We have three small flooring makers waiting for a gantry loading and unloading machine, and I want the first one working on a customer's floor soon. Today two people lift planks off the end of the line and stack them by hand. The machine has to take in single planks, make tidy bundles and set them on a pallet. Planks are 180 mm wide, 5 to 12 mm thick and 1,220, 1,520 or 1,820 mm long. They leave the line lengthwise at 840 mm above the floor, up to six a minute. They are finished goods, so don't drop one more than 50 mm. A bundle is 100 mm high and weighs 50 kg at most. The pallet's top is at 144 mm; it takes six bundles side by side across 1.2 m, eight layers high. Keep 400 mm clear between it and the nearest machinery.

Some later customers will feed ready-made bundles, so the gantry itself should manage four a minute. We get 6.5 by 4 m of floor, with the console just outside, and 4.5 m of headroom. There is 400 V three-phase, about 7 kW for us, and air at 6 bar. The halls are dusty, 10 to 30 °C, two shifts.

Nothing may fall if mains or air fails. It has to pass European machinery safety, with the customer's fence around it. We have no service team yet, so the customer's fitter must be able to change plank length with ordinary keys and buy wearing parts anywhere. Plan on 40 machines a year, each one adapted a little to its line.

## Design

**What the planks and pallet ask for**

A 100 mm bundle holds 8 to 20 planks, so six planks a minute make a bundle every 80 s at the soonest. The four-a-minute demand, 15 s a cycle, therefore sets the gantry's speed. The load is 50 kg, or 490 N.

Six bundles across 1.2 m, plus 400 mm clear, put the farthest bundle 1,762 mm from the pick point. Eight layers on a 144 mm pallet end at 944 mm. I take 2,200 mm of travel and 1,200 mm of lift between buffers. Limit switches 100 mm inside each end leave 2,000 and 1,000 mm to work in.

**Portal, infeed and stacking station**

The bundle arrives parallel to its place on the pallet, so two servo axes are enough: travel and lift. Four posts carry two runways, and a carriage carries a rigid mast. With the mast fully raised its top is at 2,880 + 1,200 = 4,080 mm, so no telescope is needed.

Planks roll in lengthwise against a stop. Five short belts rise between the rollers and pass them sideways to five long belts, which feed the stacking station.

The portal, the belt conveyor and the roller conveyor are separate units, laid out apart. In use both conveyors stand 1,715 mm further left and 240 mm further back, so that the stacking arms reach into the portal.

| Choice | Option | Result |
|---|---|---|
| Stacking | Fall to a fixed shelf | First plank drops over 100 mm; limit is 50 |
| | Gantry picks single planks | About 10 s each, with 10 s available: no reserve |
| | **Sinking table** | 30 mm drop at every layer |
| Grip | Suction from above | Lifts only the top plank of a loose bundle |
| | Squeeze the ends | 2 × 525 N × 0.3 = 315 N of friction against 490 N |
| | **Lips, squeeze and press pads** | Lips carry the weight |
| Lift drive | 32 × 20 ball screw | 1 m/s needs 3,000 rpm; 1.4 m of free screw, one end fixed and one supported, whirls near 2,700 |
| | Racks on the mast | Two 1.4 m lengths add about 16 kg to every lift |
| | **Toothed belts** | Light and dry |

**Making the bundle**

Planks slide off the belt noses onto four tines, against three stops. The table sinks by each plank's thickness and finally leaves the bundle on five arms. A pusher slides it under the gate to two fingers. The table axis gives 800 N; bundle and table weigh about 620 N. The 32 mm pusher gives 804 mm² × 0.5 MPa = 400 N against about 150 N of friction.

The transfer belts, with their frame and motor, weigh about 110 kg. Two 50 mm cylinders give 1,960 N for roughly 1,150 N. Without air they would sink and lay their plank 8 mm down on the rollers, so pilot checks trap what is in them: 1,150 N / (2 × 1,963 mm²) = 0.29 MPa is needed, and 0.5 MPa is there. Hand vents let it out before service.

**Holding loose planks**

Each jaw has a 124 mm wide paddle with a lip 90 mm deep and 8 mm thick. A pad presses the bundle on the lip with 630 N. At the lip's root, (295 × 90 + 630 × 39) N mm on the 55 mm left between the tab slots gives about 87 MPa. At the paddle's lowest screws the squeeze adds 525 N × 147 mm, on 106 mm of 8 mm plate: about 113 MPa, half of S235's yield. Tabs and welds sit outside and below, so the inner corner stays square.

The jaws slide on rails along a 3 m slotted beam and are reset for each plank length.

**Travel**

About 560 kg moves. The guide blocks are 910 mm apart on rails 1,560 mm apart, so driving one side would skew the carriage. A cross shaft turns a pinion on each runway's rack. The pinions are stock gears, 30 mm wide and 50 mm long with their hubs, which end 14 mm short of the bearing housings.

- Need: about 1,300 N at 2 m/s². Four 0.75 s ramps in 15 s average 1,300 × √(3/15) = 580 N.
- Available: 6.4 N m × 10 / 0.048 m = 1,330 N, or 1,150 N after losses; 3,400 N peak.
- Speed: 3,000 rpm gives 1.5 m/s on the 96 mm pinions.
- Runway, 120 × 180 × 5 tube: half the load at mid-span bends it about 1 mm.

**Lift**

Mast, gripper and bundle weigh about 2,400 N. Two steel-cord AT10 belts, anchored to the mast at both ends, loop round pulleys on the carriage.

- Available at 1 m/s: 9.5 N m × 25 / 0.0796 m, less losses, = 2,680 N; 4,040 N up to two thirds of that speed.
- Accelerating at 2 m/s² takes 4,020 N; near full speed this draws on the 7,500 N peak.
- Brake: 20 N m × 25 / 0.0796 m = 6,280 N, 2.6 times the weight.

The reducer rides on the lift shaft and a ball-jointed link takes its torque. Only two bearings locate the shaft, so nothing fights over its alignment.

**Pieces and processes at 40 a year**

Sawn and laser-cut pieces need no tooling and are easily changed for each line.

A wear strip or press pad of our own shape could be had only from us. The strips are therefore 40 × 10 mm flat bar, screwed to the rails with the heads 1.6 mm below the belts, and are renewed before that much is worn. The pads are plain rubber sheet, glued over sunk screws.

| Pieces | Material | Process |
|---|---|---|
| Posts, runways, carriage, mast, conveyor frames | S235 | Sawn tube and laser-cut plate, welded |
| Welded seats for rails and guide blocks | S235 | Milled and drilled after welding, with a locating shoulder |
| Shafts | C45 | Sawn bar, turned where stepped; keyways cut |
| Idlers, flat-belt pulleys, pedestals | 6061-T6 | Turned or milled |
| Gripper beam, arms, strand rails | 6063-T6 | Slotted profile, sawn |
| Jaws, brackets | S235 | Laser-cut, bent or welded, mostly zinc plated |
| Belt wear strips | HDPE | Flat bar, sawn, drilled and slotted |
| Press pads | NBR sheet, 10 mm | Cut |
| Console housing | DC01 sheet, 2 mm | Laser-cut, bent, welded |

Rails, racks, pinions, bearings, belts, cylinders, motors, reducers and controls are catalogue items. The guide blocks have wipers against dust.

**Cables and stopping**

Leads run from the console along the floor, up a post and through a cable carrier to the carriage. The valves sit on the gripper, so only one air hose and one cable go down the mast. The end lugs of the trunking are slotted, because six round holes over 1,800 mm would not line up reliably. So are the end holes of the riser duct, 1,400 mm apart.

The emergency stop vents the cylinders at once; pilot checks keep the jaws closed and the transfer belts up. After a braked stop, drive torque is removed and the brakes close. The main switch can be padlocked.

**Assembly and service**

Weld, mill the seats, paint. Anchor the posts, bolt on beams and runways, fit rails and racks, then lower the carriage. The cross shaft parts at a split coupling: this sets both pinions in phase and lets a new endless belt through. Next come mast, lift drive, belts and gripper, then the conveyors and console. Lowered upright over the carriage, the mast needs 2,358 + 2,520 = 4,878 mm of height, and there is 4,500 mm: it has to be split, or another way in worked out.

**Check against the brief**

| Target | Verdict |
|---|---|
| Six planks a minute | Met on paper: the longest runs about 2.4 m to its stop at 22 m/min = 6.5 s, plus about 2 s to transfer |
| Drop under 50 mm | Met: 30 mm |
| Four bundles a minute | Met on paper: about 10 s a cycle; to be timed |
| 50 kg bundle | Met for a single lift by force and stress; at 4 × 60 × 16 = 3,840 lifts a day, fatigue at the lips' slots and welds is still to be worked out; a buffer hit to be tested |
| 1,220 and 1,520 mm planks | Stops and jaws fit; thin-plank grip to be tested |
| 1,820 mm planks | Stops and jaws fit; the thinnest overhang the last arm by 400 mm and droop about 15 mm, and the lips enter 23 mm under the bundle; grip to be tested |
| Pallet, eight layers, 400 mm clear | Met: 188 mm of travel and 170 mm of lift spare |
| Floor 6.5 × 4 m, headroom 4.5 m | Met in use: 5.9 × 3.4 m, 4.08 m; missed for fitting the mast upright, 4.88 m |
| 7 kW, 400 V | Met on average: conveyors 1.85 kW, and (2,400 N × 1 m + 2 × 640 J) / 15 s = 0.25 kW for the servos, before losses; missed if lift and travel speed up together: 4.0 + 1.95 + 1.85 = 7.8 kW, so the controller must keep their ramps apart; peaks to be measured |
| Air at 6 bar | Met: regulated to 5 |
| Nothing falls | Lift brake sufficient; the table has a spring brake, whose hold on 620 N its maker must confirm; pilot checks hold the jaws and, with 0.5 MPa trapped for 0.29 MPa needed, the transfer belts; both to be tested with air off |
| Dust, 30 °C, two shifts | Console filtered, about 17 K warmer inside: the drives must be chosen for 47 °C; heat and wear to be tested |
| Infeed at 840 mm | Met: roller tops at 842 mm, adjustable at the feet |
| 40 a year, each adapted | Met: no piece needs tooling of its own |
| Machinery safety | Missed in part: the travel and lift buffers are too small for a hit at full speed with a faulty drive; the rest to be assessed with the fence |
| Ordinary keys | Met: screws and slot nuts |
| Wearing parts bought anywhere | Met: rails, bearings, toothed belts and pinions are catalogue items; wear strips are cut from flat bar and press pads from rubber sheet; the conveyor belts and the rollers' round belts are welded in place, with a hand welding kit that comes with each machine |

Weak spots:

- The thinnest planks may sag about 20 mm between the jaws, and more at 1,820 mm. The lips enter only 3 mm under the bundle, but if 20 mm is the sag between level ends, over the 1,340 mm from lip to lip under a 1,520 mm bundle, a 400 mm overhang droops 48 × 20 × (400/1,340)⁴ = 7.6 mm, and about 7 mm more because the planks tilt over the last arm. For 1,820 mm planks the controller therefore picks 20 mm lower: the lips enter 23 mm under the bundle and pass about 8 mm below its drooping end; if they droop more in the test, the last arm has to be lifted over the tine beside it and screwed down further out.
- The carriage carries about 640 J at full speed, and two buffers take 560 J. The drive should shed about 340 J first; without that they are overloaded. Larger buffers must take it all, plus the 200 J that a faulty drive adds by pushing on with 3,400 N over a stroke of some 60 mm: at least 420 J each; they may cost some spare travel, and their brackets must be checked for the force.
- The lift's buffers are only 40 mm wide and 30 mm high. Scaled by volume, two take about 110 J; mast, gripper and bundle alone bring 122 J at 1 m/s. Larger ones must also take the motor's inertia and push.

Open points, not yet in the model that follows and holding up its release: the larger travel and lift buffers, the mast's way in, and the lips' fatigue.

design.py (build123d, millimetres) builds the pieces and their assembly, and ends with product, the parts list, where each made piece names the folder of its shop programs. Part 1 of 7:

FILE: design.py
"""Gantry loading and unloading machine for flooring planks: portal robot, console, belt conveyor with stacking station, roller conveyor."""
import math
from collections import defaultdict

from build123d import *


X, Y, Z = Vector(1, 0, 0), Vector(0, 1, 0), Vector(0, 0, 1)
SIDES = (-1, 1)
BASE = (Align.CENTER, Align.CENTER, Align.MIN)


def grid(across, along, x=0, y=0):
    """The four corners of a rectangle about x, y."""
    return [(x + a * across / 2, y + b * along / 2) for a, b in ((-1, -1), (1, -1), (1, 1), (-1, 1))]


def row(count, pitch, middle=0):
    return [middle + (k - (count - 1) / 2) * pitch for k in range(count)]


# ---------------------------------------------------------------- Standard sizes
# Holes of a screw's nominal size are tapped; tubes are (width, height, wall), plates (length, width, thickness).
CLEAR = {4: 4.5, 5: 5.5, 6: 6.6, 8: 9, 10: 11, 12: 13.5, 14: 15.5, 16: 17.5, 20: 22}  # ISO 273, medium
PITCH = {4: 0.7, 5: 0.8, 6: 1, 8: 1.25, 10: 1.5, 12: 1.75, 14: 2, 16: 2}  # ISO 261, coarse
CAP_HEAD = {4: (7, 3), 5: (8.5, 4), 6: (10, 5), 8: (13, 6), 10: (16, 8), 12: (18, 10), 14: (21, 12), 16: (24, 14)}  # ISO 4762: head, key
BUTTON_HEAD = {4: (7.6, 2.2, 2.5), 5: (9.5, 2.75, 3), 6: (10.5, 3.3, 4), 8: (14, 4.4, 5)}  # ISO 7380: head, height, key
FLATS = {4: 7, 5: 10, 6: 10, 8: 13, 10: 16, 12: 18, 16: 24}  # ISO 4032 (M5: DIN 929), across flats
WASHER = {8: (8.4, 21, 4), 10: (10.5, 20, 2), 14: (15, 28, 2.5), 16: (17, 30, 3)}  # ISO 7089; the M8 ones bridge wide slots, and are DIN 7349
KEYWAY = {25: (8, 7, 4), 30: (8, 7, 4), 35: (10, 8, 5)}  # DIN 6885 by shaft: width, height, depth in the shaft
BALL_BEARING = {6204: (20, 28.6, 47, 14), 6205: (25, 33.6, 52, 15)}  # bore, inner ring, outside, width
GUIDE = {  # profile rails: rail (width, height, waist), holes (pitch, screw, sink), block (height, gap, width, body, flange, length, steel), its taps (along, across, thread, depth)
    30: dict(rail=(28, 26, 20.5), holes=(80, 8, 12), block=(42, 6, 90, 58, 16, 120.4, 93), taps=(52, 72, 10, 16)),
    25: dict(rail=(23, 22, 16.6), holes=(60, 6, 9), block=(36, 5.5, 70, 47, 14, 84, 58), taps=(45, 57, 8, 14)),
    20: dict(rail=(20, 17.5, 14.6), holes=(120, 5, 8.5), block=(30, 4.6, 44, 44, 8, 77.5, 50.5), taps=(36, 32, 5, 6))}
BUFFER, TRAVEL_BUFFER = (40, 30, 23, 8), (63, 63, 25, 10)  # diameter, height, the stud's length and thread
SHIM, SET_COLLAR = (20, 28, 2), (40, 16)  # DIN 988; DIN 705
SENSOR, SENSOR_HOLES, SENSOR_HEAD = (50, 25, 25), [(-42, 0), (-28, 0)], (20, 9)  # block switches: they look along x from x = 0, or up from a round head
LID = 4  # plates that close the tubes' ends
RIB = 10  # gussets
VENT = 6.6  # lets a welded hollow breathe
SLIP = 0.02  # comes off a shaft that slides into a bore
# Every screw of carriage, mast and gripper, and every set screw, goes in with medium thread locker.

# ---------------------------------------------------------------- The work
PLANK, BUNDLE = (1520, 180), 100  # planks 5 to 12 thick; a bundle of this height weighs 50 kg at most
# The three units stand apart for display. In service both conveyors are moved by SERVICE, so that the belt frame stands between the right posts
# with 60 to spare on each side, and are anchored through their feet; the console then stands 800 further forward, outside the fence.
# The clamps are slid along their beam to the middle of the lane, and the bundle is picked at PICK, inside the limit switches. Leads and hoses have these lengths
# The site's fence and light curtain, which guard portal and conveyors, are wired into the safety relay

# Catalogue sizes of bought units
PILLOW_BLOCK_H = 42.9  # shaft height
PILLOW_BLOCK_L = 165  # length of the foot
PILLOW_BLOCK_A = 48  # width of the foot
PILLOW_BLOCK_E = 121  # bolt spacing
PILLOW_BLOCK_HOLE = 17  # bolt slot width
PILLOW_BLOCK_SLOT = 21  # bolt slot length
PILLOW_BLOCK_G = 17  # foot thickness at the bolts
PILLOW_BLOCK_TOP = 84  # height in all
PILLOW_BLOCK_BODY = 31  # width of the housing round the bearing
PILLOW_BLOCK_BORE = 30  # shaft diameter
PILLOW_BLOCK_SEAT = 62  # ball seat of the insert
PILLOW_BLOCK_B = 38.1  # inner ring's length
PILLOW_BLOCK_SHORT = 15.9  # inner ring from the middle to its short end
PILLOW_BLOCK_BO = 19  # insert's outer ring width
PILLOW_BLOCK_RIM = 39.7  # inner ring's outside
PILLOW_BLOCK_GRUB = 6  # two grub screws, 120 degrees apart
PILLOW_BLOCK_KEY = 3  # hexagon key for them
PILLOW_BLOCK_END = 5  # grub screws from the long end
FLANGE_UNIT_A = 130  # length of the flange
FLANGE_UNIT_W = 68  # width of the flange
FLANGE_UNIT_E = 99  # bolt spacing
FLANGE_UNIT_HOLE = 16  # bolt hole
FLANGE_UNIT_G = 14  # flange thickness
FLANGE_UNIT_HUB = 27  # height of the housing
FLANGE_UNIT_I = 16  # height of the bearing's middle
FLANGE_UNIT_BORE = 25  # shaft diameter
FLANGE_UNIT_SEAT = 52  # ball seat of the insert
FLANGE_UNIT_B = 34.1  # inner ring's length
FLANGE_UNIT_SHORT = 14.3  # inner ring from the middle to its short end
FLANGE_UNIT_BO = 17  # insert's outer ring width
FLANGE_UNIT_RIM = 33.7  # inner ring's outside
FLANGE_UNIT_GRUB = 6  # two grub screws, 120 degrees apart
FLANGE_UNIT_KEY = 3  # hexagon key for them
FLANGE_UNIT_END = 5  # grub screws from the long end
AIR_CYLINDER_BORE = 40  # piston diameter
AIR_CYLINDER_STROKE = 125  # stroke
AIR_CYLINDER_E = 54  # end caps' width and height
AIR_CYLINDER_BODY = 105 + AIR_CYLINDER_STROKE  # length from front to rear mounting face
AIR_CYLINDER_CAP = 33  # length of each end cap
AIR_CYLINDER_TG = 38  # spacing of the four screws, both ends
AIR_CYLINDER_RT = 6  # thread of those screws
AIR_CYLINDER_BG = 16  # depth of their holes
AIR_CYLINDER_B = 35  # centring collar diameter d11, both ends
AIR_CYLINDER_L2 = 21.3  # front collar height
AIR_CYLINDER_VA = 4  # rear collar height
AIR_CYLINDER_ROD = 16  # rod diameter
AIR_CYLINDER_WH = 30  # front face to the rod's shoulder, drawn in
AIR_CYLINDER_KK = 12  # rod thread
AIR_CYLINDER_PITCH = 1.25  # its pitch
AIR_CYLINDER_AM = 24  # its length
AIR_CYLINDER_SW = 13  # rod's spanner flats
AIR_CYLINDER_PORT = 13.16  # outside diameter of the port's thread
SLOT_NUT_THREAD = 8  # thread diameter
SLOT_NUT_L = 22  # length along the groove
SLOT_NUT_W = 13.5  # width under the lips
SLOT_NUT_B = 6.4  # thickness under the lips
SLOT_NUT_EDGE = 4  # height of the upright sides, above the bevels
SLOT_NUT_NECK = 7.8  # width of the rib that stands in the opening
SLOT_NUT_RIB = 1.2  # height of that rib
SLOT_NUT_END = 8  # from the thread's axis to the near end
SLOT_NUT_BALL = 3.5  # diameter of the sprung ball
SLOT_NUT_OUT = 1.3  # the ball stands out, pressed in by the groove's floor
CLAMPING_LEVER_L = 78  # lever length, from the axis to the tip
CLAMPING_LEVER_D = 8  # thread diameter
CLAMPING_LEVER_STUD = 25  # stud length below the seat
CLAMPING_LEVER_HUB = 22  # hub diameter
CLAMPING_LEVER_COLLAR = 16  # diameter of the insert's seat
CLAMPING_LEVER_SEAT = 8  # height of the insert below the hub
CLAMPING_LEVER_HH = 31  # height of the hub's top over the seat
CLAMPING_LEVER_H = 47  # height of the lever's tip over the seat
CLAMPING_LEVER_LIFT = 4  # lift that frees the teeth
EMERGENCY_STOP_D = 22  # threaded body in the hole
EMERGENCY_STOP_COLLAR = 29.5  # collar diameter
EMERGENCY_STOP_COLLAR_H = 11  # collar height
EMERGENCY_STOP_HEAD = 40  # mushroom head diameter
EMERGENCY_STOP_HEAD_H = 19  # head height
EMERGENCY_STOP_RISE = 39  # head's top above the panel, without a key
EMERGENCY_STOP_TRAVEL = 5  # travel to the latch
EMERGENCY_STOP_KEY_D = 0  # lock barrel in the head, 0 for twist release
EMERGENCY_STOP_PANEL = 2  # panel thickness that it is drawn for
EMERGENCY_STOP_MAX_PANEL = 5  # thickest panel
EMERGENCY_STOP_NUT = 29  # fixing ring diameter
EMERGENCY_STOP_NUT_H = 6  # fixing ring height
EMERGENCY_STOP_DEEP = 47  # depth behind the panel's front, without solder tabs
EMERGENCY_STOP_BLOCK_W = 10  # width of one contact block
EMERGENCY_STOP_BLOCK_L = 38  # length of the contact blocks
EMERGENCY_STOP_BLOCKS = 2  # contact blocks side by side
EMERGENCY_STOP_SCREW = 5.5  # head of a terminal screw, turned from behind (0: solder tabs)
EMERGENCY_STOP_TERM_W = 0  # solder tab's width (0: screw terminals)
EMERGENCY_STOP_TERM_T = 0  # solder tab's thickness
EMERGENCY_STOP_TERM_L = 0  # solder tab's length
PUSH_BUTTON_BEZEL = 29.5  # bezel diameter
PUSH_BUTTON_BEZEL_H = 11  # bezel height
PUSH_BUTTON_THREAD = 22  # barrel thread, major diameter
PUSH_BUTTON_BUTTON = 22.5  # button diameter
PUSH_BUTTON_RAISE = 0  # button's top above the bezel
PUSH_BUTTON_TRAVEL = 4  # button travel
PUSH_BUTTON_PANEL = 2  # panel thickness for which the nut is drawn
PUSH_BUTTON_BLOCKS = [-10]  # x of each contact block's middle
PUSH_BUTTON_BLOCK_L = 40  # contact block length, along y
PUSH_BUTTON_DEPTH = 52  # depth behind the panel's front
SELECTOR_SWITCH_REACH = 14  # handle's length from the axis to its pointer end
SELECTOR_SWITCH_BEZEL = 30  # bezel diameter
SELECTOR_SWITCH_RIM = 9  # bezel height above the panel
SELECTOR_SWITCH_FACE = 23  # diameter of the turning part in the bezel
SELECTOR_SWITCH_TALL = 25  # highest point above the panel
SELECTOR_SWITCH_DRAWN = 45  # pointer as drawn, left of upright
SELECTOR_SWITCH_PANEL = 2  # panel thickness that the nut is drawn for
SELECTOR_SWITCH_BLOCKS = 1  # contact blocks: one in the middle, or two left and right of it
SELECTOR_SWITCH_DEPTH = 45  # depth behind the panel's front, without wires
ROTARY_CAM_SWITCH_A = 64  # front plate, square
ROTARY_CAM_SWITCH_PLATE = 6  # front plate thickness
ROTARY_CAM_SWITCH_E = 48  # fixing holes apart, both ways
ROTARY_CAM_SWITCH_SCREW = 4  # fixing screw
ROTARY_CAM_SWITCH_CENTRE = 12  # panel hole for the shaft
ROTARY_CAM_SWITCH_PANEL = 2  # panel thickness that it is drawn for
ROTARY_CAM_SWITCH_B = 58  # switch body, square
ROTARY_CAM_SWITCH_BASE = 22  # depth of the indexing part behind the panel
ROTARY_CAM_SWITCH_STAGE = 12.8  # depth of one contact stage
ROTARY_CAM_SWITCH_STAGES = 2  # stages, two contacts each
ROTARY_CAM_SWITCH_GRIP = 44  # knob's grip length
ROTARY_CAM_SWITCH_KNOB_D = 38  # knob's disc
ROTARY_CAM_SWITCH_KNOB_H = 26  # knob height above the plate
ROTARY_CAM_SWITCH_ANGLES = [0, 60]  # knob angles of the positions, clockwise from the top
ROTARY_CAM_SWITCH_PADLOCK = (6.5, 16, 18)  # hole for a shackle, through knob and hasp at 0: diameter, y, z
RIVET_NUT_D = 6  # thread
RIVET_NUT_BODY = 8.9  # body diameter
RIVET_NUT_HEAD = 13  # head diameter
RIVET_NUT_HT = 1.5  # head thickness
RIVET_NUT_L = 15.5  # whole length before setting
RIVET_NUT_TL = 6.5  # threaded length, at the far end
RIVET_NUT_NECK = 7.2  # bore of the thin-walled neck
WELD_STUD_M = 6  # thread, major diameter
WELD_STUD_PITCH = 1  # thread pitch
WELD_STUD_L = 12  # length from the sheet, flange included
WELD_STUD_FLANGE = 7.5  # flange diameter
WELD_STUD_H = 1  # flange thickness, 0.7 to 1.4
RING_TERMINAL_HOLE = 6.4  # hole in the ring
RING_TERMINAL_B = 12  # ring's outer diameter
RING_TERMINAL_T = 1  # ring thickness
RING_TERMINAL_F = 13  # from the stud's axis to the sleeve
RING_TERMINAL_H = 13.5  # sleeve length
RING_TERMINAL_BARREL = 5.6  # barrel's outer diameter; its bore is BARREL - 2 T
RING_TERMINAL_BARRELL = 6.2  # barrel length
RING_TERMINAL_SLEEVE = 6.7  # sleeve diameter before crimping

# ---------------------------------------------------------------- Portal
POST_X, POST_Y = 1775, 1500
POST, POST_TOP = (270, 270, 4), 1760
FOOT, ANCHORS = (480, 400, 15), grid(400, 320)  # holes for M20 floor anchors
FOOT_GUSSET, CAP_GUSSET, BEAM_GUSSET, KNEE = (100, 420), (70, 100), (115, 165), (235, 165)
FOOT_GUSSET_Y, BEAM_GUSSET_Y = 110, 170
RISER_DUCT, RISER_DUCT_X, RISER_DUCT_Z, RISER_DUCT_SCREWS = (1500, 100, 40), 55, 900, row(3, 700)  # behind the near right post
TRUNKING, TRUNKING_Y, TRUNKING_SCREWS = (2000, 100, 40), -200, [(x, s * 62) for x in row(3, 900) for s in SIDES]  # under the right cross beam
TRUNKING_SLOT = 12  # the middle lugs locate the trunking; the end lugs are slotted along it
RESISTOR, RESISTOR_X, RESISTOR_Z, RESISTOR_SCREWS = (335, 60, 30), -90, 1450, row(2, 318)  # the lift's braking resistor cools in the open, behind the same post
CAP, BEAM_PAD, CAP_BOLTS = (420, 300, 15), (420, 400, 15), grid(360, 220)
BEAM, BEAM_L = (180, 180, 5), 3392
BEAM_Z = POST_TOP + CAP[2] + BEAM_PAD[2]
RUNWAY_Y, RUNWAY, RUNWAY_L = 780, (120, 180, 5), 3722
SEAT_T, SHOE_T, SEAT_HEAD, SEAT_TAIL = 20, 15, (180, 260), (335, 200)
SEAT_BOLTS = grid(116, 200)
TAIL_BOLTS = [(x, s * 82) for x in row(3, 80, 220) for s in SIDES]
SHOE_GUSSET = (65, 100)
RUNWAY_Z = BEAM_Z + BEAM[1] + SEAT_T + SHOE_T
STRIP, RAIL_STRIP_L, RACK_STRIP_L = (100, 12), 1855, 3340  # two butted lengths of rail strip: the runway is shifted once on the machine's table
RAIL_SEAT = (36, 3)  # width and depth; all guide seats are milled and drilled after welding, and a rail lies against its seat's shoulder
RAIL_Z = RUNWAY_Z + RUNWAY[1] + STRIP[1]
X_RAIL_L, X_RAIL_MID, X_RAIL_HOLES = 3440, -20, row(43, GUIDE[30]["holes"][0])  # it runs on under the left buffer's stroke
RACK_STRIP_Z = RUNWAY_Z + 115
RACK_Y = RUNWAY_Y - RUNWAY[0] / 2 - STRIP[1]
MODULE, PINION_TEETH, RACK_TEETH = 3, 32, 286  # rack drive
RACK, RACK_PITCH_LINE, RACK_HOLE_Z, RACK_HOLES = (29, 29), 26, 11, row(14, 200)
TOOTH_PITCH = math.pi * MODULE
STOP_BASE, STOP_FACE, STOP_GUSSET, STOP_BOLTS, STOP_BUFFER_Z = (90, 100, 10), (100, 95, 12), (75, 90, 6), grid(40, 72, -52), 66
STOP_GUSSET_Y, STOP_GUSSET_HOLES = 14, [(16, 16), (46, 16), (16, 52)]
TRAVEL, LIFT = 2200, 1200  # from buffer to buffer
# The limit switches trip RUN_OUT before the buffers. From full speed the lift stops within it; the travel sheds 340 of its 640 J, and two buffers take 560
RUN_OUT = 100
POST_SIGN, POST_SIGN_Z, RUNWAY_SIGN = (225, 225, 1.5), 1060, (1190, 120, 1.5)
TRAY, TRAY_L, TRAY_Y, TRAY_Z = (130, 50, 2), 1430, 925, 1957  # two lengths
TRAY_ARM, TRAY_ARMS, TRAY_SCREWS = (150, 40, 8), row(2, 1250), (-48, 48)

# ---------------------------------------------------------------- Carriage
CAR_X, CAR_L, CAR_TUBE = -1180, 1040, (100, 80, 4)  # the tube stands on edge
CAR_PAD, BLOCK_SEAT, X_BLOCKS = (130, 185, 20), (48, 1), row(2, 910, CAR_X)  # the seat: from the rail's middle to its edge, depth
PAD_Z = RAIL_Z + GUIDE[30]["block"][0] - BLOCK_SEAT[1]
CAR_Z = PAD_Z + CAR_PAD[2]
CAR_MID, CAR_TOP = CAR_Z + CAR_TUBE[0] / 2, CAR_Z + CAR_TUBE[0]
CAR_IN = 645  # to the inner face of the side tubes
MAST_X, MAST_Y, MAST_TUBE, MAST_BAR_TUBE = -1445, 480, (80, 80, 3), (80, 80, 4)  # the bars carry the belts' lugs
MAST_STRIP, MAST_SHOULDER = (40, 10), 2
MAST_FACE = MAST_X + MAST_TUBE[0] / 2
Z_RAIL_X = MAST_FACE + MAST_STRIP[1]
GUIDE_X = Z_RAIL_X + GUIDE[25]["block"][0]
GUIDE_PLATE, GUIDE_Z, Z_BLOCKS = (770, 110, 20), 1790, (1850, 2505)
MOUNT_PAD, MOUNT_BOLTS = (110, 80, 15), grid(70, 50)
MIDDLE_X = GUIDE_X + GUIDE_PLATE[2] + MOUNT_PAD[2]  # left face of the middle cross tube
CROSS_TUBES = (CAR_X - 380, MIDDLE_X + CAR_TUBE[1] / 2, CAR_X + 380)
STRINGER_Y = MAST_Y + GUIDE_PLATE[1] / 2 - CAR_TUBE[1] / 2
STRINGER_L = CROSS_TUBES[2] - CROSS_TUBES[1] - CAR_TUBE[1]
FOOT_BAR, FOOT_BAR_HOLES = (150, 30, 25), (25, 125)
GUIDE_GUSSET, GUSSET_SCREWS = (185, 195), (105, 160)
DECK = (CROSS_TUBES[2] + CAR_TUBE[1] / 2 - MIDDLE_X - 8, 430, 12)
DECK_Z = CAR_TOP + DECK[2]
STRIKER, STRIKER_CAM, STRIKER_X, STRIKER_Y, STRIKER_PAD = (90, 165, 20), (150, 40), -700, 660, (70, 60, 15)
LEFT_STOP_X, RIGHT_STOP_X = X_BLOCKS[0] - CAR_PAD[0] / 2 - TRAVEL_BUFFER[1], STRIKER_X + STRIKER_PAD[2] + TRAVEL + TRAVEL_BUFFER[1]
X_SENSORS = [x + SENSOR_HEAD[0] / 2 + 1 for x in (STRIKER_X - STRIKER_CAM[0] + RUN_OUT, STRIKER_X + STRIKER_PAD[2] + TRAVEL - RUN_OUT)]
X_SENSOR_Z = RUNWAY_Z + 84  # the striker's cam passes 4 over the switches, and covers them to the end of the buffers' stroke
X_SHAFT_X, X_SHAFT_D = -106 * TOOTH_PITCH, 30
PILLOW_PAD, PILLOWS_Y, PILLOW_PAD_Y = (170, 224, 20), (470, 618), 557  # two bearings behind each pinion, the inner one beside the pulley
PILLOW_SPACER = (165, 50, 12)  # shimmed to set the backlash
# The shaft is parted beside the pulley: the split coupling sets the pinions in phase, and with it off the travel belt goes through the gap
X_JOINT_Y, X_JOINT_GAP, SPLIT_COUPLING, SPLIT_SCREWS, SPLIT_SEAT = 294, 12, (55, 84), [(s * 20.5, z) for s in SIDES for z in (-33, -15, 15, 33)], 7
PILLOW_Z = CAR_Z - PILLOW_PAD[2] - PILLOW_SPACER[2]
X_SHAFT_Z = PILLOW_Z - PILLOW_BLOCK_H
RACK_Z = X_SHAFT_Z - MODULE * PINION_TEETH / 2 - RACK_PITCH_LINE
PINION_FACE, PINION_HUB, X_SHAFT_END = 30, (60, 20), RACK_Y - 2  # stock gears of module 3 are 30 wide and 50 long
HTD = dict(pitch=8, teeth=40, width=30, line=0.7, depth=3.4, hub=(60, 20))  # HTD 8M pulleys
X_BELT_Y, X_BELT_SPAN, X_DRIVE_X = 395, 400, -915  # belt 1120-8M-30
X_DRIVE_Z = X_SHAFT_Z + math.sqrt(X_BELT_SPAN ** 2 - (X_DRIVE_X - X_SHAFT_X) ** 2)
X_DRIVE_Y = STRINGER_Y - CAR_TUBE[1] / 2 - MOUNT_PAD[2]
X_PLATE = (140, 410, 12)
X_REDUCER = dict(half=75, below=105, above=75, width=110, offset=-50, flange=125, wheel=38, shaft=30, ratio=10)
X_MOTOR = dict(frame=130, length=270, spigot=110, circle=145, screw=8, shaft=22, reach=50)  # 130 servo flange
REDUCER_FACE_BOLTS = grid(90, 90)
LIFT_X, LIFT_RISE, REDUCER_FEET = -985, 220, (190, 164)
Z_REDUCER = dict(half=125, below=140, above=160, width=130, offset=90, flange=190, wheel=68, shaft=35, ratio=25)
Z_MOTOR = dict(frame=180, length=350, spigot=114.3, circle=200, screw=12, shaft=35, reach=75)  # 180 servo flange
REDUCER_FOOT = 18
LIFT_Z = DECK_Z + LIFT_RISE
# The reducer rides on the lift shaft, which only the two pedestals carry; a link with ball joints takes its torque to the deck
TORQUE_BAR, TORQUE_LINK, TORQUE_BOSS = (194, 40, 20), (90, 32, 16), 40  # the link: centres, eye, width of the balls
TORQUE_X, TORQUE_Z = LIFT_X - REDUCER_FEET[0] / 2, LIFT_Z - Z_REDUCER["below"] - TORQUE_BAR[2] - TORQUE_LINK[2]
AT10 = dict(pitch=10, teeth=50, width=50, line=0.9, depth=2.5, tip=5, flank=25, hub=(70, 18))
LIFT_BELT_Y, LIFT_BELT, LIFT_BELT_X = 130, (50, 5), MAST_X + 70
LIFT_KEYS = ((9 - LIFT_BELT_Y, 70), (0, 140), (LIFT_BELT_Y - 9, 70))  # middle and length; 73 MPa on the long one under the brake's 500 N m
PEDESTAL, PEDESTAL_Y, PEDESTAL_BOLTS, PEDESTAL_CAP, CAP_SCREWS = (100, 50, 25), 180, (-30, 30), (90, 90, 6), grid(60, 60)
LIFT_IDLER_D, LIFT_IDLER_W, IDLER_RISE = 120, 56, 75  # the least diameter for the back of an AT10 belt
IDLER_X = LIFT_BELT_X + (LIFT_IDLER_D + LIFT_BELT[1]) / 2 - 0.3  # drawn into the taut belt, which presses on it
CHEEK, CHEEK_Y = (-26, 150, 375, 15), LIFT_BELT_Y + LIFT_IDLER_W / 2 + SHIM[2]  # from, to, height, thickness
STOP_POST_T = 15
SENSOR_PLATE, SENSOR_Z, SENSOR_GAP = (105, 172, 50, 5), 2500, 3  # length, height, foot, thickness
LIMIT_DOG = (RUN_OUT + 20, 30, 12)  # one for each end of the lift
TAPPED_PAD, PAD_SCREWS, BRACKET_HOLES = (60, 25, 8), [(-20, 0), (20, 0)], 35  # under sensor plate and carrier hanger

# ---------------------------------------------------------------- Mast
GRIP_TOP, MAST_TOP = 360, 2880
MAST_FOOT, MAST_FOOT_BOLTS = (80, 170, 10), grid(40, 130)
MAST_BARS = (640, 2550, MAST_TOP - MAST_TUBE[0] / 2 - LID)
STRUT_Y = 210
Z_RAIL_L, Z_RAIL_MID, Z_RAIL_HOLES = 2220, 1680, row(37, GUIDE[25]["holes"][0])
CAM_STRIP = (630, 2570)
LUG, LUG_Z, LUG_CHEEK = (110, 45, 15), (655, 2850), (45, 55, 6)
ANCHOR, ANCHOR_PLATE_T, ANCHOR_SCREWS, TENSION_Y, TENSION_L = (100, 80, 25), 12, grid(76, 26, 0, 55), (-25, 25), 80
ANCHOR_GAP, BELT_SQUEEZE = 40, 0.2  # from lug to anchor, the take-up; the clamp seats on the anchor with the belt pressed so far
ANCHOR_GROOVE, ANCHOR_TEETH = AT10["tip"] + 0.2, row(8, AT10["pitch"], ANCHOR[1] / 2)  # grooves of the AT10 form, by their floor: eight teeth lie in each anchor
ANCHOR_LAND = ANCHOR[2] - AT10["depth"]
BELT_BACK = LIFT_BELT[1] - AT10["depth"]
ANCHOR_X = LIFT_BELT_X + LIFT_BELT[1] / 2 - BELT_BACK - ANCHOR[2] / 2
DOWN_STOP = MAST_BARS[1] - MAST_TUBE[0] / 2 - BUFFER[1]
UP_STOP = MAST_BARS[0] + MAST_TUBE[0] / 2 + LIFT + BUFFER[1]

# ---------------------------------------------------------------- Cable carriers
CARRIER, CARRIER_WALL, CARRIER_PITCH, CARRIER_TAB, CARRIER_SCREWS = (76, 32), 4, 50, 50, (-18, 18)
X_BEND, X_BEND_X, X_CARRIER_END = 150, -1120, 1200
Z_BEND, Z_BEND_Z, Z_CARRIER_Y, Z_CARRIER_END = 75, 2330, 360, 820
CARRIER_LEG = 90
TOW_ARM, CARRIER_POST, CARRIER_HANGER = (240, 60, 10), (70, 135, 8), (185, 62, 55, 6)

# ---------------------------------------------------------------- Aluminium profile, 40 series, slot 8
MODULE_40, SLOT_MOUTH, SLOT_LIP, SLOT_WIDE, SLOT_DEEP = 40, 8.2, 4.5, 20, 12.6
BIG_PROFILE, SMALL_PROFILE, PROFILE_CAP = (80, 160), (40, 80), 4
PAIR = (-20, 20)  # the two screws of a nut strip

# ---------------------------------------------------------------- Gripper
GRIP_L, GRIP_Z = 3000, GRIP_TOP - BIG_PROFILE[1] / 2
GRIP_RAIL_L, GRIP_RAIL_HOLES, GRIP_RAIL_Z, NUT_BAR = 2960, row(25, GUIDE[20]["holes"][0]), 60, (12, 6)
PADDLES_Y = row(2, PLANK[0] + 2 * (AIR_CYLINDER_STROKE - 5), 240)  # inner faces when open; they meet the planks with 5 of each stroke to spare
SLIDE, SLIDE_BLOCK_U = (110, 170, 15), 60
CLAMP_ARM, CLAMP_ROD_X = (180, 170, 12), 65
ARM_X = GUIDE[20]["block"][0] + SLIDE[2]
PADDLE, PADDLE_X, PADDLE_BOTTOM, PADDLE_SCREWS = (124, 90, 8), 160, 15, [(x, z) for x in (-22, 22) for z in row(3, 65, 5)]
PADDLE_TAB, PADDLE_TABS, PADDLE_HEEL = (34, 6), row(2, 64), 10  # tabs go through the lip, which is welded from below and behind: the inner corner stays square
CYLINDER_FOOT, THIN_NUT = (97, 105, 64, 8), 6
# Each pad presses 630 N, 51 behind its lip's tip: with the friction between the planks that holds the bundle's ends level, and the thinnest sag about 20
PRESS = dict(bore=40, stroke=100, width=120, thick=54, length=160, rods=86, rod=16, screw=6, holes=grid(54, 70, 0, -75), taps=(-22, 22))
PRESS_Z, PRESS_PLATE = 215, (5, 10)  # the cylinder's lower face; gap and thickness of its plate
PRESS_PAD, PRESS_SEAT, PAD_RUBBER = (120, 52, 8), 4, 10  # the screws' heads are sunk in the plate, so that the pad is plain sheet
PRESSED = PADDLE_BOTTOM + PADDLE[2] + BUNDLE - (PRESS_Z - sum(PRESS_PLATE) - PRESS["stroke"] - PRESS_PAD[2] - PAD_RUBBER)  # stroke left when a pad lies on the bundle
VALVES, VALVES_Y, VALVE_EARS = (230, 76, 30), -80, 150

# ---------------------------------------------------------------- Belt conveyor
FRAME_TUBE = (70, 70, 3)
T, RIVET_HOLE = FRAME_TUBE[0], 9  # the tubes are too thin to tap, and take M6 rivet nuts
BELT_Y, BELT_HALF = -220, 1250
LEFT_LEG_X, STUB_X, UPRIGHT_X, RIGHT_LEG_X = 2535, 2765, 3195, 4270
LEG_Z, LOW_RAIL_Z, MID_RAIL_Z, TOP_RAIL_Z, SEAT_Z = 105, 140, 315, 660, 500
SOLE, LEVEL_FOOT, FOOT_ANCHORS = (68, 68, 20), (80, 35, 100), row(2, 58)  # base, height to the hexagon's top, M16 stud; holes for M8 floor anchors
GATE_X, GATE_TOP = 2710, 875
GATE_SEAT, GATE_FOOT, GATE_BOLTS, GATE_GUSSET, GATE_EAR = (330, 170, 10), (250, 70, 10), ((-100, -15), (65, -15)), (80, 140), (80, 120, 8)
STOP_RAIL, STOP_RAIL_X, STOP_RAIL_SCREWS, STEADY, STEADIES = (100, 20), 2785, (25, 85), (110, 50, 6), row(4, 560)
SADDLE, SADDLE_SCREWS = (60, 170, 8), 125
CROSS_PROFILE_L = 2 * BELT_HALF - T - 10
ARM_BEARERS, STRAND_BEARERS = (2650, UPRIGHT_X), (3650, 4050)
ARM_Z = SEAT_Z + GATE_SEAT[2] + SMALL_PROFILE[1]
LANE = row(2, PLANK[0], -425)  # the planks' ends, the second one at the length stop
ARMS_Y, ARM_START, ARM_L = row(5, 320, sum(LANE) / 2), 2212, 1050
ARM_ANGLE, FINGER, FINGER_X = (100, 50, 6, 70), (65, 190, 8), 2430  # 15 higher than a full bundle; for the shortest planks the far finger goes on the next arm
GUIDE_BAR_X, GUIDE_BAR_Y, END_GUIDES_Y = 3020, (-1400, 800), (LANE[0] - 10, LANE[1] + 10)
END_GUIDE = (100, 350, 100, 8)
PUSHER = dict(stroke=475, start=2540, end=3280, width=52, height=60, slider=(160, 22), feet=42)
PUSHER_X = FINGER_X + PLANK[1] + PUSHER["stroke"]  # its stroke ends with the bundle against the fingers
PUSHER_Y, PUSHER_SCREWS, PUSHER_SCREW_X = -300, (-15, 15), 30
PUSHER_ENDS, PUSHER_T, PUSHER_RIB, PUSHER_NOTCH = (-900, 20), 6, (50, 20), (50, 17)  # the bar runs 2 above the arms, within the shortest plank's length, and parks under the belts' noses
BELT_TOP, BELT, IDLER_D = 850, (32, 4), 100
STRAND_Z = BELT_TOP - BELT[1] - IDLER_D / 2
STRANDS_Y, NOSE_X, BELT_SHAFT_X = row(5, 490, -170), 3135, 4340
# The planks slide off the noses on a table of tines, against three stops. It rises to 30 under the belts, sinks by each plank's thickness,
# and at last sinks below the arms, where it leaves the bundle to the pusher
PLANK_STOP_L = NOSE_X - IDLER_D / 2 - BELT[1] - PLANK[1] - 4 - STOP_RAIL_X - STOP_RAIL[1] / 2  # the pocket is 4 wider than a plank
PLANK_STOPS_Y = row(3, 450, -450)
TABLE_X, TABLE_Y, TABLE_Z, TABLE_TOP, TABLE_STROKE = 2925, -355, 372, 660, 160  # its beam's axis and its top, when down
TABLE_BEAM_Y, TINES_Y = (-1040, 380), row(4, 430, TABLE_Y)
TINE, TINE_FOOT, TINE_SCREWS = (170, 35, 4), 85, 50  # length, width of the top, thickness
TABLE_AXIS = dict(ends=(-82, 213), width=110, height=70, flange=(150, 8), slider=80, plate=(270, 10), motor=(130, 66), ears=105)
TABLE_STAND, TABLE_AXIS_SCREWS = (295, 150, 10), grid(250, 132, 63)
CELL_PLATE, CELL_PLATE_SCREWS, CELL_AT = (112, 53, 6), 50, (-15, 35)
COUNT_CELL_X, BUNDLE_CELL_X = 3470, 2490  # one counts the planks that near the noses, one sees the bundle at the fingers
STRAND_INSET, NOSE_CHEEK, NOSE_SCREWS, NOSE_W = 65, (235, 6), 170, 36
DRIVE_CHEEK, DRIVE_SCREWS = (-215, 70, 15), -160
RUNNER, CROWN = (135, IDLER_D / 2 + BELT[1] - 2), (1, 8)  # reach and height of the horn that carries planks over from the transfer belts; the crown that tracks a belt
# Wear strips are plain flat bar. Their screws' heads lie 1.6 under the belt; the far hole is a slot, because the bar grows with heat
WEAR_BAR, WEAR_SEAT, WEAR_SCREW = (40, 10), 4, 30  # width and thickness; thickness under the heads; from the ends to the screws
STRAND_BRACKET, BRACKET_FOOT_SCREWS = (100, 100, 6), 65  # width, foot, thickness
BEARER_TOP = TOP_RAIL_Z - T / 2 + SMALL_PROFILE[1]
BRACKET_H = STRAND_Z + SMALL_PROFILE[1] / 2 - BEARER_TOP
TABLE_VALVES_Y, AIR_UNIT_Y, AIR_UNIT_END, DUMP_VALVE_X, AIR_OUTLETS = 560, 560, 130, 105, (-26, -54)
SOCKET_BOX, SOCKET_BOX_Y, SOCKET_BOX_EARS, SOCKETS = (200, 80, 70), -1050, 132, row(6, -30)  # where the conveyors are unplugged from the console
CONVEYOR_SHAFT_D, PULLEY_HUB = 25, (50, 18)
HTD_SMALL = dict(HTD, teeth=32, hub=(55, 20))
DRIVE_SPAN, BELT_MOTOR_X, DRIVE_BELT_Y, BACK_PLATE_Y, BACK_PLATE_T = 572, 4450, -1380, -1350, 15  # belt 1400-8M-30
BELT_MOTOR_Z = STRAND_Z - math.sqrt(DRIVE_SPAN ** 2 - (BELT_MOTOR_X - BELT_SHAFT_X) ** 2)
GUARD_RADII, GUARD_DROP, GUARD_DEPTH, GUARD_T, GUARD_SCREWS = (82, 92), 28, 74, 1.5, (0.3, 0.7)
BELT_SHAFT_Y, BELT_KEY_Y = (DRIVE_BELT_Y - 38, STRANDS_Y[-1] + 50), DRIVE_BELT_Y - 12

# ---------------------------------------------------------------- Roller conveyor
ROLLER_LEGS_X, ROLLER_LEGS_Y = (4890, 5380), (-1715, -300, 1115)
ROLLER_LEG_Z, ROLLER_LEG_TOP, ROLLER_SIDE_Z, ROLLER_END_Z = 135, 800, 655, 725
ROLLER_X, ROLLER_SPAN = sum(ROLLER_LEGS_X) / 2, ROLLER_LEGS_X[1] - ROLLER_LEGS_X[0] - T
ROLLER_RUN = ROLLER_LEGS_Y[2] - ROLLER_LEGS_Y[0] - T
ROLLERS_Y, ROLLER_D, ROLLER_Z, ROLLER_AXLE = row(18, 150, ROLLER_LEGS_Y[1]), 50, 817, 15
SIDE_PLATE_T, SIDE_PLATE_TOP, NOTCH = 5, 835, (84, 705)
LINE_X, LINE_Z, CORD_D, CORD_R = 5305, 465, 5, 20
SPOOL_HUB, SPOOL_SCREW = (50, 25), 18
LINE_SHAFT_Y, COUPLING_Y, COUPLING, COUPLING_GAP, COUPLING_KEY = (-1835, 1270), 1040, (65, 90), 20, 28  # a jaw coupling, which passes no bending to the gear motor
HANGERS_Y, SHAFT_HANGER = (-1050, 300, 900), (70, 140, 15)
JACK_BLOCK, JACK_Z, JACK_L = (30, 20, 20), 140, 60  # its screw sets the tension plate's height
SHAFT_PLATE, TENSION_TAB, TENSION_PLATE, TENSION_SCREWS = (105, 140, 15), (87, 150, 12), (94, 190, 535, 15), [(x, z) for x in (-20, 20) for z in (235, 290, 330)]
END_PLATE, END_PLATE_SCREWS = (410, 130, 60, 2), row(3, 185)
TRANSFER_Y = (-1050, -600, -150, 150, 450)  # no plank spans more than 450 or overhangs more than 185
TRANSFER_NOSE_X, TRANSFER_SHAFT_X, TRANSFER_BEARERS = 4500, 5480, (4790, 5150)
TRANSFER_BEARER_Y, TRANSFER_SHAFT_Y = (-1190, 500), (TRANSFER_Y[0] - 89, TRANSFER_Y[-1] + 155)
HOIST = dict(bore=50, stroke=25, width=146, thick=60, length=90, rods=110, rod=20, screw=8, holes=grid(74, 50, 0, -45), taps=(-35, 35))
HOISTS_Y, HOIST_X, YOKE, YOKE_SPACER, HOIST_STAND = (-600, 300), 5025, (80, 10), (40, 70, 18), (150, 12)
YOKE_Z = BEARER_TOP - SMALL_PROFILE[1] - YOKE_SPACER[2] - YOKE[1]
HOIST_Z = YOKE_Z - sum(PRESS_PLATE) - HOIST["stroke"]
WORM_WIDTH, WORM_BOLTS = 92, grid(60, 90)
LINE_KEY_Y, TRANSFER_KEY_Y = ROLLER_LEGS_Y[2] + (T + WORM_WIDTH) / 2, TRANSFER_Y[-1] + DRIVE_CHEEK[2] + (SMALL_PROFILE[0] + WORM_WIDTH) / 2
COVER, COVERS_Y, COVER_X, COVER_TOP, COVER_SCREWS = (780, 55, 150, 2), (-600, 300), 5356, 915, row(2, 600)
COVER_NOTCH, COVER_NOTCHES = (96, 170), row(3, 150)  # for the transfer strands
RODS_Y, ROD_D, ROD_Z, ROD_POST, ROD_POST_SCREWS = (-1620, 1050), 20, 900, (30, 625, 1000, 10), (640, 670)
CLAMP_BLOCK, CLAMP_BLOCK_SCREWS, CLAMPS_X = (60, 50, 60), (-15, 15), ((5045, 5150), (5150, 5245))
ENTRY_GUIDE, END_STOP = (60, 25, 3, 400), (470, 97, 6)  # the guides clear the rollers by 3; the end stop, for the longest planks, reaches 5 below their tops
GUIDE_REACH = (PLANK[1] + 5 + CLAMPS_X[0][0] - CLAMPS_X[0][1]) / 2 + ENTRY_GUIDE[2]
LENGTH_STOP, LENGTH_STOP_Z, LENGTH_STOP_SCREWS = (80, 10), 820, (808, 824)  # stands between two rollers
LENGTHS_Y = row(3, 300, LANE[1])  # its places for planks of 1220, 1520 and 1820
PHOTOCELL_X, PHOTOCELL_Z = 5070, 831  # on the stop's face, 65 inside the lane, looking up at the plank

# ---------------------------------------------------------------- In service
# Thin planks of 1820 droop about 15 past the last arm: for this length the controller picks 20 lower
PICK = dict(travel=TRAVEL - RUN_OUT - 50, lift=ARM_Z + SMALL_PROFILE[1] - PADDLE_BOTTOM - PADDLE[2] - 3)
SERVICE = Vector(MAST_FACE + PADDLE_X + PICK["travel"] - FINGER_X - PLANK[1] / 2, RISER_DUCT[2] / 2 - BELT_Y)  # 1715 to the left and 240 back

# ---------------------------------------------------------------- Console
CONSOLE_X, CONSOLE_Y, CONSOLE, CONSOLE_T = 1090, -1560, (460, 380), 2
PLINTH, DESK_FRONT, DESK_SLOPE = (436, 356, 60), 615, 38
DESK, DESK_START, DESK_LIP = (484, 520), -35, 26
PANEL, PANEL_MID, PANEL_SCREWS = (420, 440, 2), 230, grid(396, 416)
SCREEN, SCREEN_CUT, SCREEN_Y = (204, 150, 6), (192, 138), 85
CONTROLS_X, CONTROLS_Y = row(5, 76), -110
MAIN_SWITCH, OUTLET, OUTLET_SCREWS = (60, 700), (60, 215), (-45, 45)  # y and z on the side walls
DOORWAY, DOOR, DOOR_Z, DOOR_SCREWS = (416, 740), (452, 780), 465, [(x, z) for x in (-217, 217) for z in row(3, 340)]
FAN_Z, FAN_SCREWS, FAN_HOLE, FILTER, LOUVRE = -250, grid(105, 105), 114, (150, 150, 25), (6, 88)  # through two filters about 55 m3 an hour carry 300 W out at 17 K
GASKET_T = 2  # as pressed
MOUNT_PLATE, MOUNT_PLATE_Z, MOUNT_PLATE_SCREWS, WALL_BAR = (410, 490, 5), 345, grid(380, 466), (400, 20, 10)
DRIVE_ROW, DIN_ROW, DUCT_ROW = -94, 135, 220  # the drives stand 11 apart, with 60 or more free above and below
DRIVES = {"Lift servo drive": ((100, 230, 205), [-154.5]), "Travel servo drive": ((85, 230, 200), [-51]), "Inverter": ((60, 150, 135), row(3, 71, 103.5))}  # width, height, depth; places
DIN_RAIL, DIN_SCREWS, DUCT, DUCT_SCREWS = (400, 35, 7.5), row(2, 340), (340, 40, 60), row(2, 280)  # EN 60715
MODULES = {"Breaker": ((54, 85, 72), -172), "Contactor": ((45, 80, 86), -121.5), "Inverter breaker": ((54, 85, 72), -71), "Safety relay": ((23, 99, 114), -31.5),
           "Power supply": ((40, 125, 150), 1), "Controller": ((110, 100, 75), 77), "Terminals": ((66, 55, 48), 166)}
FLOOR_CABLES = {"belts": 9, "line shaft": 9, "transfer shaft": 9, "Short leg": 5, "Roller leg": 5, "table": 7, "conveyor valves": 8, "dump valve": 6,
                "valves": 8, "limit": 4, "switch 1": 4, "switch 2": 4, "lift encoder": 7, "travel encoder": 7, "Foot plate": 5, "resistor": 8, "travel power": 10, "lift power": 11}
FLOOR_LANE = 14  # these leave the console side by side, by their diameters; earth wires part the motor leads from the signals
ENTRY, ENTRY_Y, ENTRY_SCREWS = (320, 40, 12), 100, row(2, 296)


# ---------------------------------------------------------------- Features
def at(point, up=Z, along=None):
    """A place whose z points up and whose x points along."""
    if along is None:
        along = Y if abs(up.X) > 0.9 else X
    return Plane(Vector(point), along, up).location


def stand(point, along, thickness, rise=Z):
    """The place of a plate on edge, its thickness centred on the point."""
    normal = along.cross(rise)
    return at(Vector(point) - normal * thickness / 2, normal, along)


def slab(corners, thickness, radius=0, plane=Plane.XY, mode=Mode.ADD):
    with BuildSketch(plane) as outline:
        Polygon(*corners, align=None)
        if radius:
            fillet(outline.vertices(), radius)
    extrude(outline.sketch, amount=thickness, dir=plane.z_dir, mode=mode)


def plate(length, width, thickness, radius=0, x=0, y=0):
    slab(grid(length, width, x, y), thickness, radius)


def block(xs, ys, zs, mode=Mode.ADD):
    with Locations((sum(xs) / 2, sum(ys) / 2, sum(zs) / 2)):
        Box(abs(xs[1] - xs[0]), abs(ys[1] - ys[0]), abs(zs[1] - zs[0]), mode=mode)


def boss(d, length, points=((0, 0, 0),), way=Z, mode=Mode.ADD):
    with Locations(*[at(p, way) for p in points]):
        Cylinder(d / 2, length, align=BASE, mode=mode)


def holes(d, points=((0, 0, 0),), way=Z, depth=500):
    boss(d, depth, points, way, Mode.SUBTRACT)


def slots(width, length, points, angle=0):
    with BuildSketch() as cut:
        with Locations(*points):
            SlotOverall(length, width, rotation=angle)
    extrude(cut.sketch, amount=50, mode=Mode.SUBTRACT)


def tube(section, length):
    width, height, wall = section
    with BuildSketch() as ring:
        RectangleRounded(width, height, 2 * wall)
        RectangleRounded(width - 2 * wall, height - 2 * wall, wall, mode=Mode.SUBTRACT)
    extrude(ring.sketch, amount=length)


def gusset(width, height, thickness=RIB, land=10):
    slab([(0, 0), (width, 0), (width, land), (land, height), (0, height)], thickness)


def lid(width, height, radius):
    plate(width - 2, height - 2, LID, radius)


def turned(profile, mode=Mode.ADD):
    """A body of revolution about z, from corners (diameter, z)."""
    with BuildSketch(Plane.XZ) as half:
        Polygon(*[(d / 2, z) for d, z in profile], align=None)
    revolve(half.sketch, Axis.Z, mode=mode)


def folded(corners, thickness, width, plane=Plane.XZ, start=0):
    """Bent sheet along a centre line. The inner radius is one thickness, and one and a half in plate from 6 on."""
    points, inner = [Vector(corner) for corner in corners], thickness * (1 if thickness < 6 else 1.5)
    normals = [Z.cross(b - a).normalized() for a, b in zip(points, points[1:])]
    pairs = list(zip(normals[:1] + normals, normals + normals[-1:]))
    faces = {side: [p + (a + b) * (side * thickness / 2 / (1 + a.dot(b))) for p, (a, b) in zip(points, pairs)] for side in SIDES}
    with BuildSketch(plane.offset(start)) as section:
        Polygon(*faces[-1], *reversed(faces[1]), align=None)
        for side in SIDES:
            for corner, (a, b) in list(zip(faces[side], pairs))[1:-1]:
                fillet(section.vertices().sort_by_distance(corner)[0], inner if side * a.cross(b).Z > 0 else inner + thickness)
    extrude(section.sketch, amount=width, dir=plane.z_dir)


def hexagon(flats, start, height, mode=Mode.ADD):
    with BuildSketch(Plane.XY.offset(start)) as six:
        RegularPolygon(flats / 2, 6, major_radius=False)
    extrude(six.sketch, amount=height, mode=mode)


def hub_keyway(shaft, start, end):
    width, height, depth = KEYWAY[shaft]
    block((0, shaft / 2 + height - depth + 0.3), (-width / 2, width / 2), (start, end), Mode.SUBTRACT)


def shaft_keyways(shaft, keys):
    """keys: the middle and length of each."""
    width, _, depth = KEYWAY[shaft]
    with BuildSketch(Plane.YZ.offset(shaft / 2 - depth)) as seats:
        for z, length in keys:
            with Locations((0, z)):
                SlotOverall(length, width, rotation=90)
    extrude(seats.sketch, amount=shaft, mode=Mode.SUBTRACT)


def at10_tooth(middle, tip):
    """Corners (along the belt, up from the tip) of an AT10 tooth or its groove."""
    root = tip + 2 * AT10["depth"] * math.tan(math.radians(AT10["flank"]))
    return [(middle - tip / 2, 0), (middle + tip / 2, 0), (middle + root / 2, AT10["depth"]), (middle - root / 2, AT10["depth"])]


def pitch_radius(pulley):
    return pulley["pitch"] * pulley["teeth"] / math.tau


# ---------------------------------------------------------------- Fasteners and small standard parts
def shank(d, length):
    turned([(0, 0), (d, 0), (d, 0.6 - length), (d - 1.2, -length), (0, -length)])


def make_cap_screw(d, length):
    head, key = CAP_HEAD[d]
    with BuildPart() as screw:
        turned([(0, 0), (head, 0), (head, 0.9 * d), (head - 0.18 * d, d), (0, d)])
        shank(d, length)
        hexagon(key, 0.45 * d, d, Mode.SUBTRACT)
    return screw.part


def make_button_screw(d, length):
    head, height, key = BUTTON_HEAD[d]
    with BuildPart() as screw:
        turned([(0, 0), (head, 0), (head, 0.15 * height), (0.9 * head, 0.4 * height), (0.5 * head, height), (0, height)])
        shank(d, length)
        hexagon(key, 0.4 * height, d, Mode.SUBTRACT)
    return screw.part


def make_hexagon_bolt(d, length):
    with BuildPart() as bolt:
        hexagon(FLATS[d], 0, 0.625 * d)
        shank(d, length)
    return bolt.part


def make_set_screw(d, length):
    with BuildPart() as screw:
        shank(d, length)
        hexagon(d / 2, 0, -0.58 * d, Mode.SUBTRACT)
    return screw.part


def make_nut(d, height):
    with BuildPart() as nut:
        hexagon(FLATS[d], 0, height)
        holes(d)
    return nut.part


def make_ring(bore, outside, thickness):
    with BuildPart() as ring:
        boss(outside, thickness)
        holes(bore)
    return ring.part


def make_key(shaft, length):
    with BuildPart() as key:
        with BuildSketch():
            SlotOverall(length, KEYWAY[shaft][0])
        extrude(amount=KEYWAY[shaft][1])
    return key.part


def make_inner_ring(number):
    bore, rim, _, width = BALL_BEARING[number]
    return make_ring(bore, rim, width)


def make_outer_ring(number):
    _, rim, outside, width = BALL_BEARING[number]
    with BuildPart() as ring:
        boss(outside, width)
        holes(rim + 0.1)
        holes(outside - 7, [(0, 0, 0), (0, 0, width - 0.3)], depth=0.3)  # the seals lie a little deep
    return ring.part


def make_buffer(size):
    diameter, height, stud, d = size
    with BuildPart() as buffer:
        boss(diameter, height)
        fillet(buffer.edges().group_by(Axis.Z)[-1], 4)
        shank(d, stud)
    return buffer.part


def make_proximity_switch():
    with BuildPart() as switch:
        plate(*SENSOR, 2, -SENSOR[0] / 2)
        boss(10, 35, [(-SENSOR[0], 0, SENSOR[2] / 2)], -X)  # keyed M8 plug
        holes(CLEAR[5], SENSOR_HOLES)
    return switch.part


def make_travel_switch():
    with BuildPart() as switch:
        add(make_proximity_switch())
        boss(*SENSOR_HEAD, [(-SENSOR_HEAD[0] / 2 - 1, 0, SENSOR[2])])
    return switch.part


def rail_section(size, length, play=0):
    width, height, waist = GUIDE[size]["rail"]
    w, n = width / 2 + play, waist / 2 + play
    half = [(w, -play), (w, height * 0.45), (n, height * 0.58), (n, height * 0.68), (w, height * 0.8), (w, height * 0.95 + play), (w - height * 0.05, height + play)]
    slab(half + [(-a, b) for a, b in reversed(half)], length, plane=Plane.YZ.offset(-length / 2), mode=Mode.SUBTRACT if play else Mode.ADD)


def make_rail(size, length, stations):
    _, screw, sink = GUIDE[size]["holes"]
    with BuildPart() as rail:
        rail_section(size, length)
        with Locations(*[(x, 0, GUIDE[size]["rail"][1]) for x in stations]):
            CounterBoreHole(screw / 2 + 0.5, CAP_HEAD[screw][0] / 2 + 0.5, sink, depth=GUIDE[size]["rail"][1])
    return rail.part

def make_guide_block(size):
    height, gap, width, body, flange, length, steel = GUIDE[size]["block"]
    along, across, screw, deep = GUIDE[size]["taps"]
    with BuildPart() as carriage:
        block((-steel / 2, steel / 2), (-body / 2, body / 2), (gap, height))
        block((-steel / 2, steel / 2), (-width / 2, width / 2), (height - flange, height))
        block((-length / 2, length / 2), (0.5 - body / 2, body / 2 - 0.5), (gap, height - 1.5))  # end caps with wipers
        rail_section(size, length, 0.15)
        holes(screw, [(x, y, height) for x, y in grid(along, across)], -Z, deep)
    return carriage.part


def make_toothed_pulley(form, bore):
    """Flanged, its teeth centred on z = 0, the hub toward +z with a set screw over the key."""
    radius, half = pitch_radius(form) - form["line"], form["width"] / 2 + 1
    with BuildPart() as pulley:
        with BuildSketch():
            Circle(radius)
            with PolarLocations(radius, form["teeth"]):
                Rectangle(2 * form["depth"], form["pitch"] / 2, mode=Mode.SUBTRACT)
        extrude(amount=half, both=True)
        boss(2 * radius + 12, 2, [(0, 0, half), (0, 0, -half - 2)])
        boss(*form["hub"], [(0, 0, half + 2)])
        holes(bore, [(0, 0, -half - 2)])
        hub_keyway(bore, -half - 2, half + 2 + form["hub"][1])
        holes(8, [(0, 0, pulley_screw_z(form))], X)
    return pulley.part


def pulley_screw_z(form):
    return form["width"] / 2 + 3 + form["hub"][1] / 2


def make_endless_belt(span, diameter, thickness, width):
    """Round two equal pulleys, one at the origin and one at x = span; the teeth are left off."""
    with BuildPart() as belt:
        with BuildSketch():
            with Locations((span / 2, 0)):
                SlotCenterToCenter(span, diameter + 2 * thickness)
                SlotCenterToCenter(span, diameter, mode=Mode.SUBTRACT)
        extrude(amount=width / 2, both=True)
    return belt.part


def idler_bore():
    """N7 seat, shoulder and depth for a 6204 bearing."""
    _, _, outside, ring = BALL_BEARING[6204]
    return outside - 0.02, outside - 6, ring


def make_idler(diameter, width):
    seat, shoulder, ring = idler_bore()
    half = [(shoulder, ring), (seat, ring), (seat, 0.5), (seat + 1, 0), (diameter - 2, 0), (diameter, 1)]
    with BuildPart() as idler:
        turned(half + [(d, width - z) for d, z in reversed(half)])
    return idler.part


# ---------------------------------------------------------------- Servo motors and reducers
def motor_bolts(motor):
    side = round(motor["circle"] / math.sqrt(2), 1)
    return grid(side, side)


def make_motor_case(motor):
    """Flange on z = 0, then stator, brake and encoder toward -z; the plugs stand on +y."""
    frame, length = motor["frame"], motor["length"]
    with BuildPart() as case:
        with BuildSketch(Plane.XY.offset(-16)):
            Rectangle(frame, frame)
            chamfer(vertices(), 0.2 * frame)
            for side in (0, 90):
                with Locations(Rot(Z=side)):
                    with GridLocations(frame, frame / 8, 2, 4):
                        Rectangle(4, 5, mode=Mode.SUBTRACT)  # cooling grooves
        extrude(amount=16 - 0.66 * length)
        slab(grid(frame, frame), -16, 10)
        boss(motor["spigot"] - 0.04, 4)
        with BuildSketch(Plane.XY.offset(-0.66 * length)):  # brake housing
            Rectangle(frame, frame)
            chamfer(vertices(), 0.2 * frame)
        extrude(amount=-0.22 * length)
        boss(0.68 * frame, length, way=-Z)  # encoder cover
        block((-20, 20), (0, frame / 2 + 14), (-0.58 * length - 20, -0.58 * length + 20))
        boss(34, frame / 2 + 62, [(0, 0, -0.58 * length)], Y)  # power and brake plug
        boss(22, frame / 2 + 45, [(0, 0, -0.94 * length)], Y)  # encoder plug
        holes(CAP_HEAD[motor["screw"]][0] + 8, [(x, y, -16) for x, y in motor_bolts(motor)], -Z)  # room for the screws
        holes(0.56 * frame + 2, [(0, 0, -30)], -Z, 0.8 * length - 30)
        holes(motor["shaft"] + 0.2, [(0, 0, 4)], -Z, 0.96 * length)
        holes(CLEAR[motor["screw"]], [(x, y, 0) for x, y in motor_bolts(motor)], -Z, 16)
    return case.part


def make_motor_rotor(motor):
    frame, length, shaft = motor["frame"], motor["length"], motor["shaft"]
    with BuildPart() as rotor:
        boss(shaft, motor["reach"] + 0.93 * length, [(0, 0, motor["reach"])], -Z)
        boss(0.56 * frame, 0.6 * length - 31, [(0, 0, -31)], -Z)  # magnets
        boss(0.56 * frame, 8, [(0, 0, 9 - 0.8 * length)], -Z)  # brake disc
        block((0, shaft / 2 + 3), (-4, 4), (12, motor["reach"] - 3))  # fitted key
    return rotor.part


def reducer_case(size, motor):
    """The output turns about z; the input lies along x, offset in y, and ends in the motor's flange."""
    half, width, lift, flange, frame = size["half"], size["width"], size["offset"], size["flange"], motor["frame"]
    slab([(-half, -size["below"]), (half, -size["below"]), (half, size["above"]), (-half, size["above"])], width, 16, Plane.XY.offset(-width / 2))
    boss(0.7 * frame, flange, [(0, lift, 0)], X)
    slab(grid(frame, frame, lift), -20, 10, Plane.YZ.offset(flange))
    holes(2 * size["wheel"] + 2, [(0, 0, -21)], Z, 42)
    holes(size["shaft"] + 15.2, [(0, 0, -width)])
    holes(2 * (abs(lift) - size["wheel"]), [(19.5 - half, lift, 0)], X)
    holes(motor["shaft"] + 22, [(flange - motor["reach"] - 8.5, lift, 0)], X)
    holes(14, [(flange - 35, lift, 0)], Y if lift > 0 else -Y)  # to the input's set screw
    holes(motor["spigot"], [(flange, lift, 0)], -X, 5)
    holes(motor["screw"], [(flange, lift + y, z) for y, z in motor_bolts(motor)], -X, 20)


def input_screw(size):
    return Y if size["offset"] > 0 else -Y


def make_reducer_input(size, motor):
    """Along z, with the motor's flange on z = 0; its teeth are left off."""
    with BuildPart() as pinion:
        boss(2 * (abs(size["offset"]) - size["wheel"]) - 1, size["flange"] + size["half"] - 28, [(0, 0, 8)])
        boss(motor["shaft"] + 21, motor["reach"], [(0, 0, 8)])
        holes(motor["shaft"], depth=motor["reach"] + 1)
        block((0, motor["shaft"] / 2 + 3.3), (-4, 4), (0, motor["reach"]), Mode.SUBTRACT)
        holes(8, [(0, 0, 35)], input_screw(size))
    return pinion.part
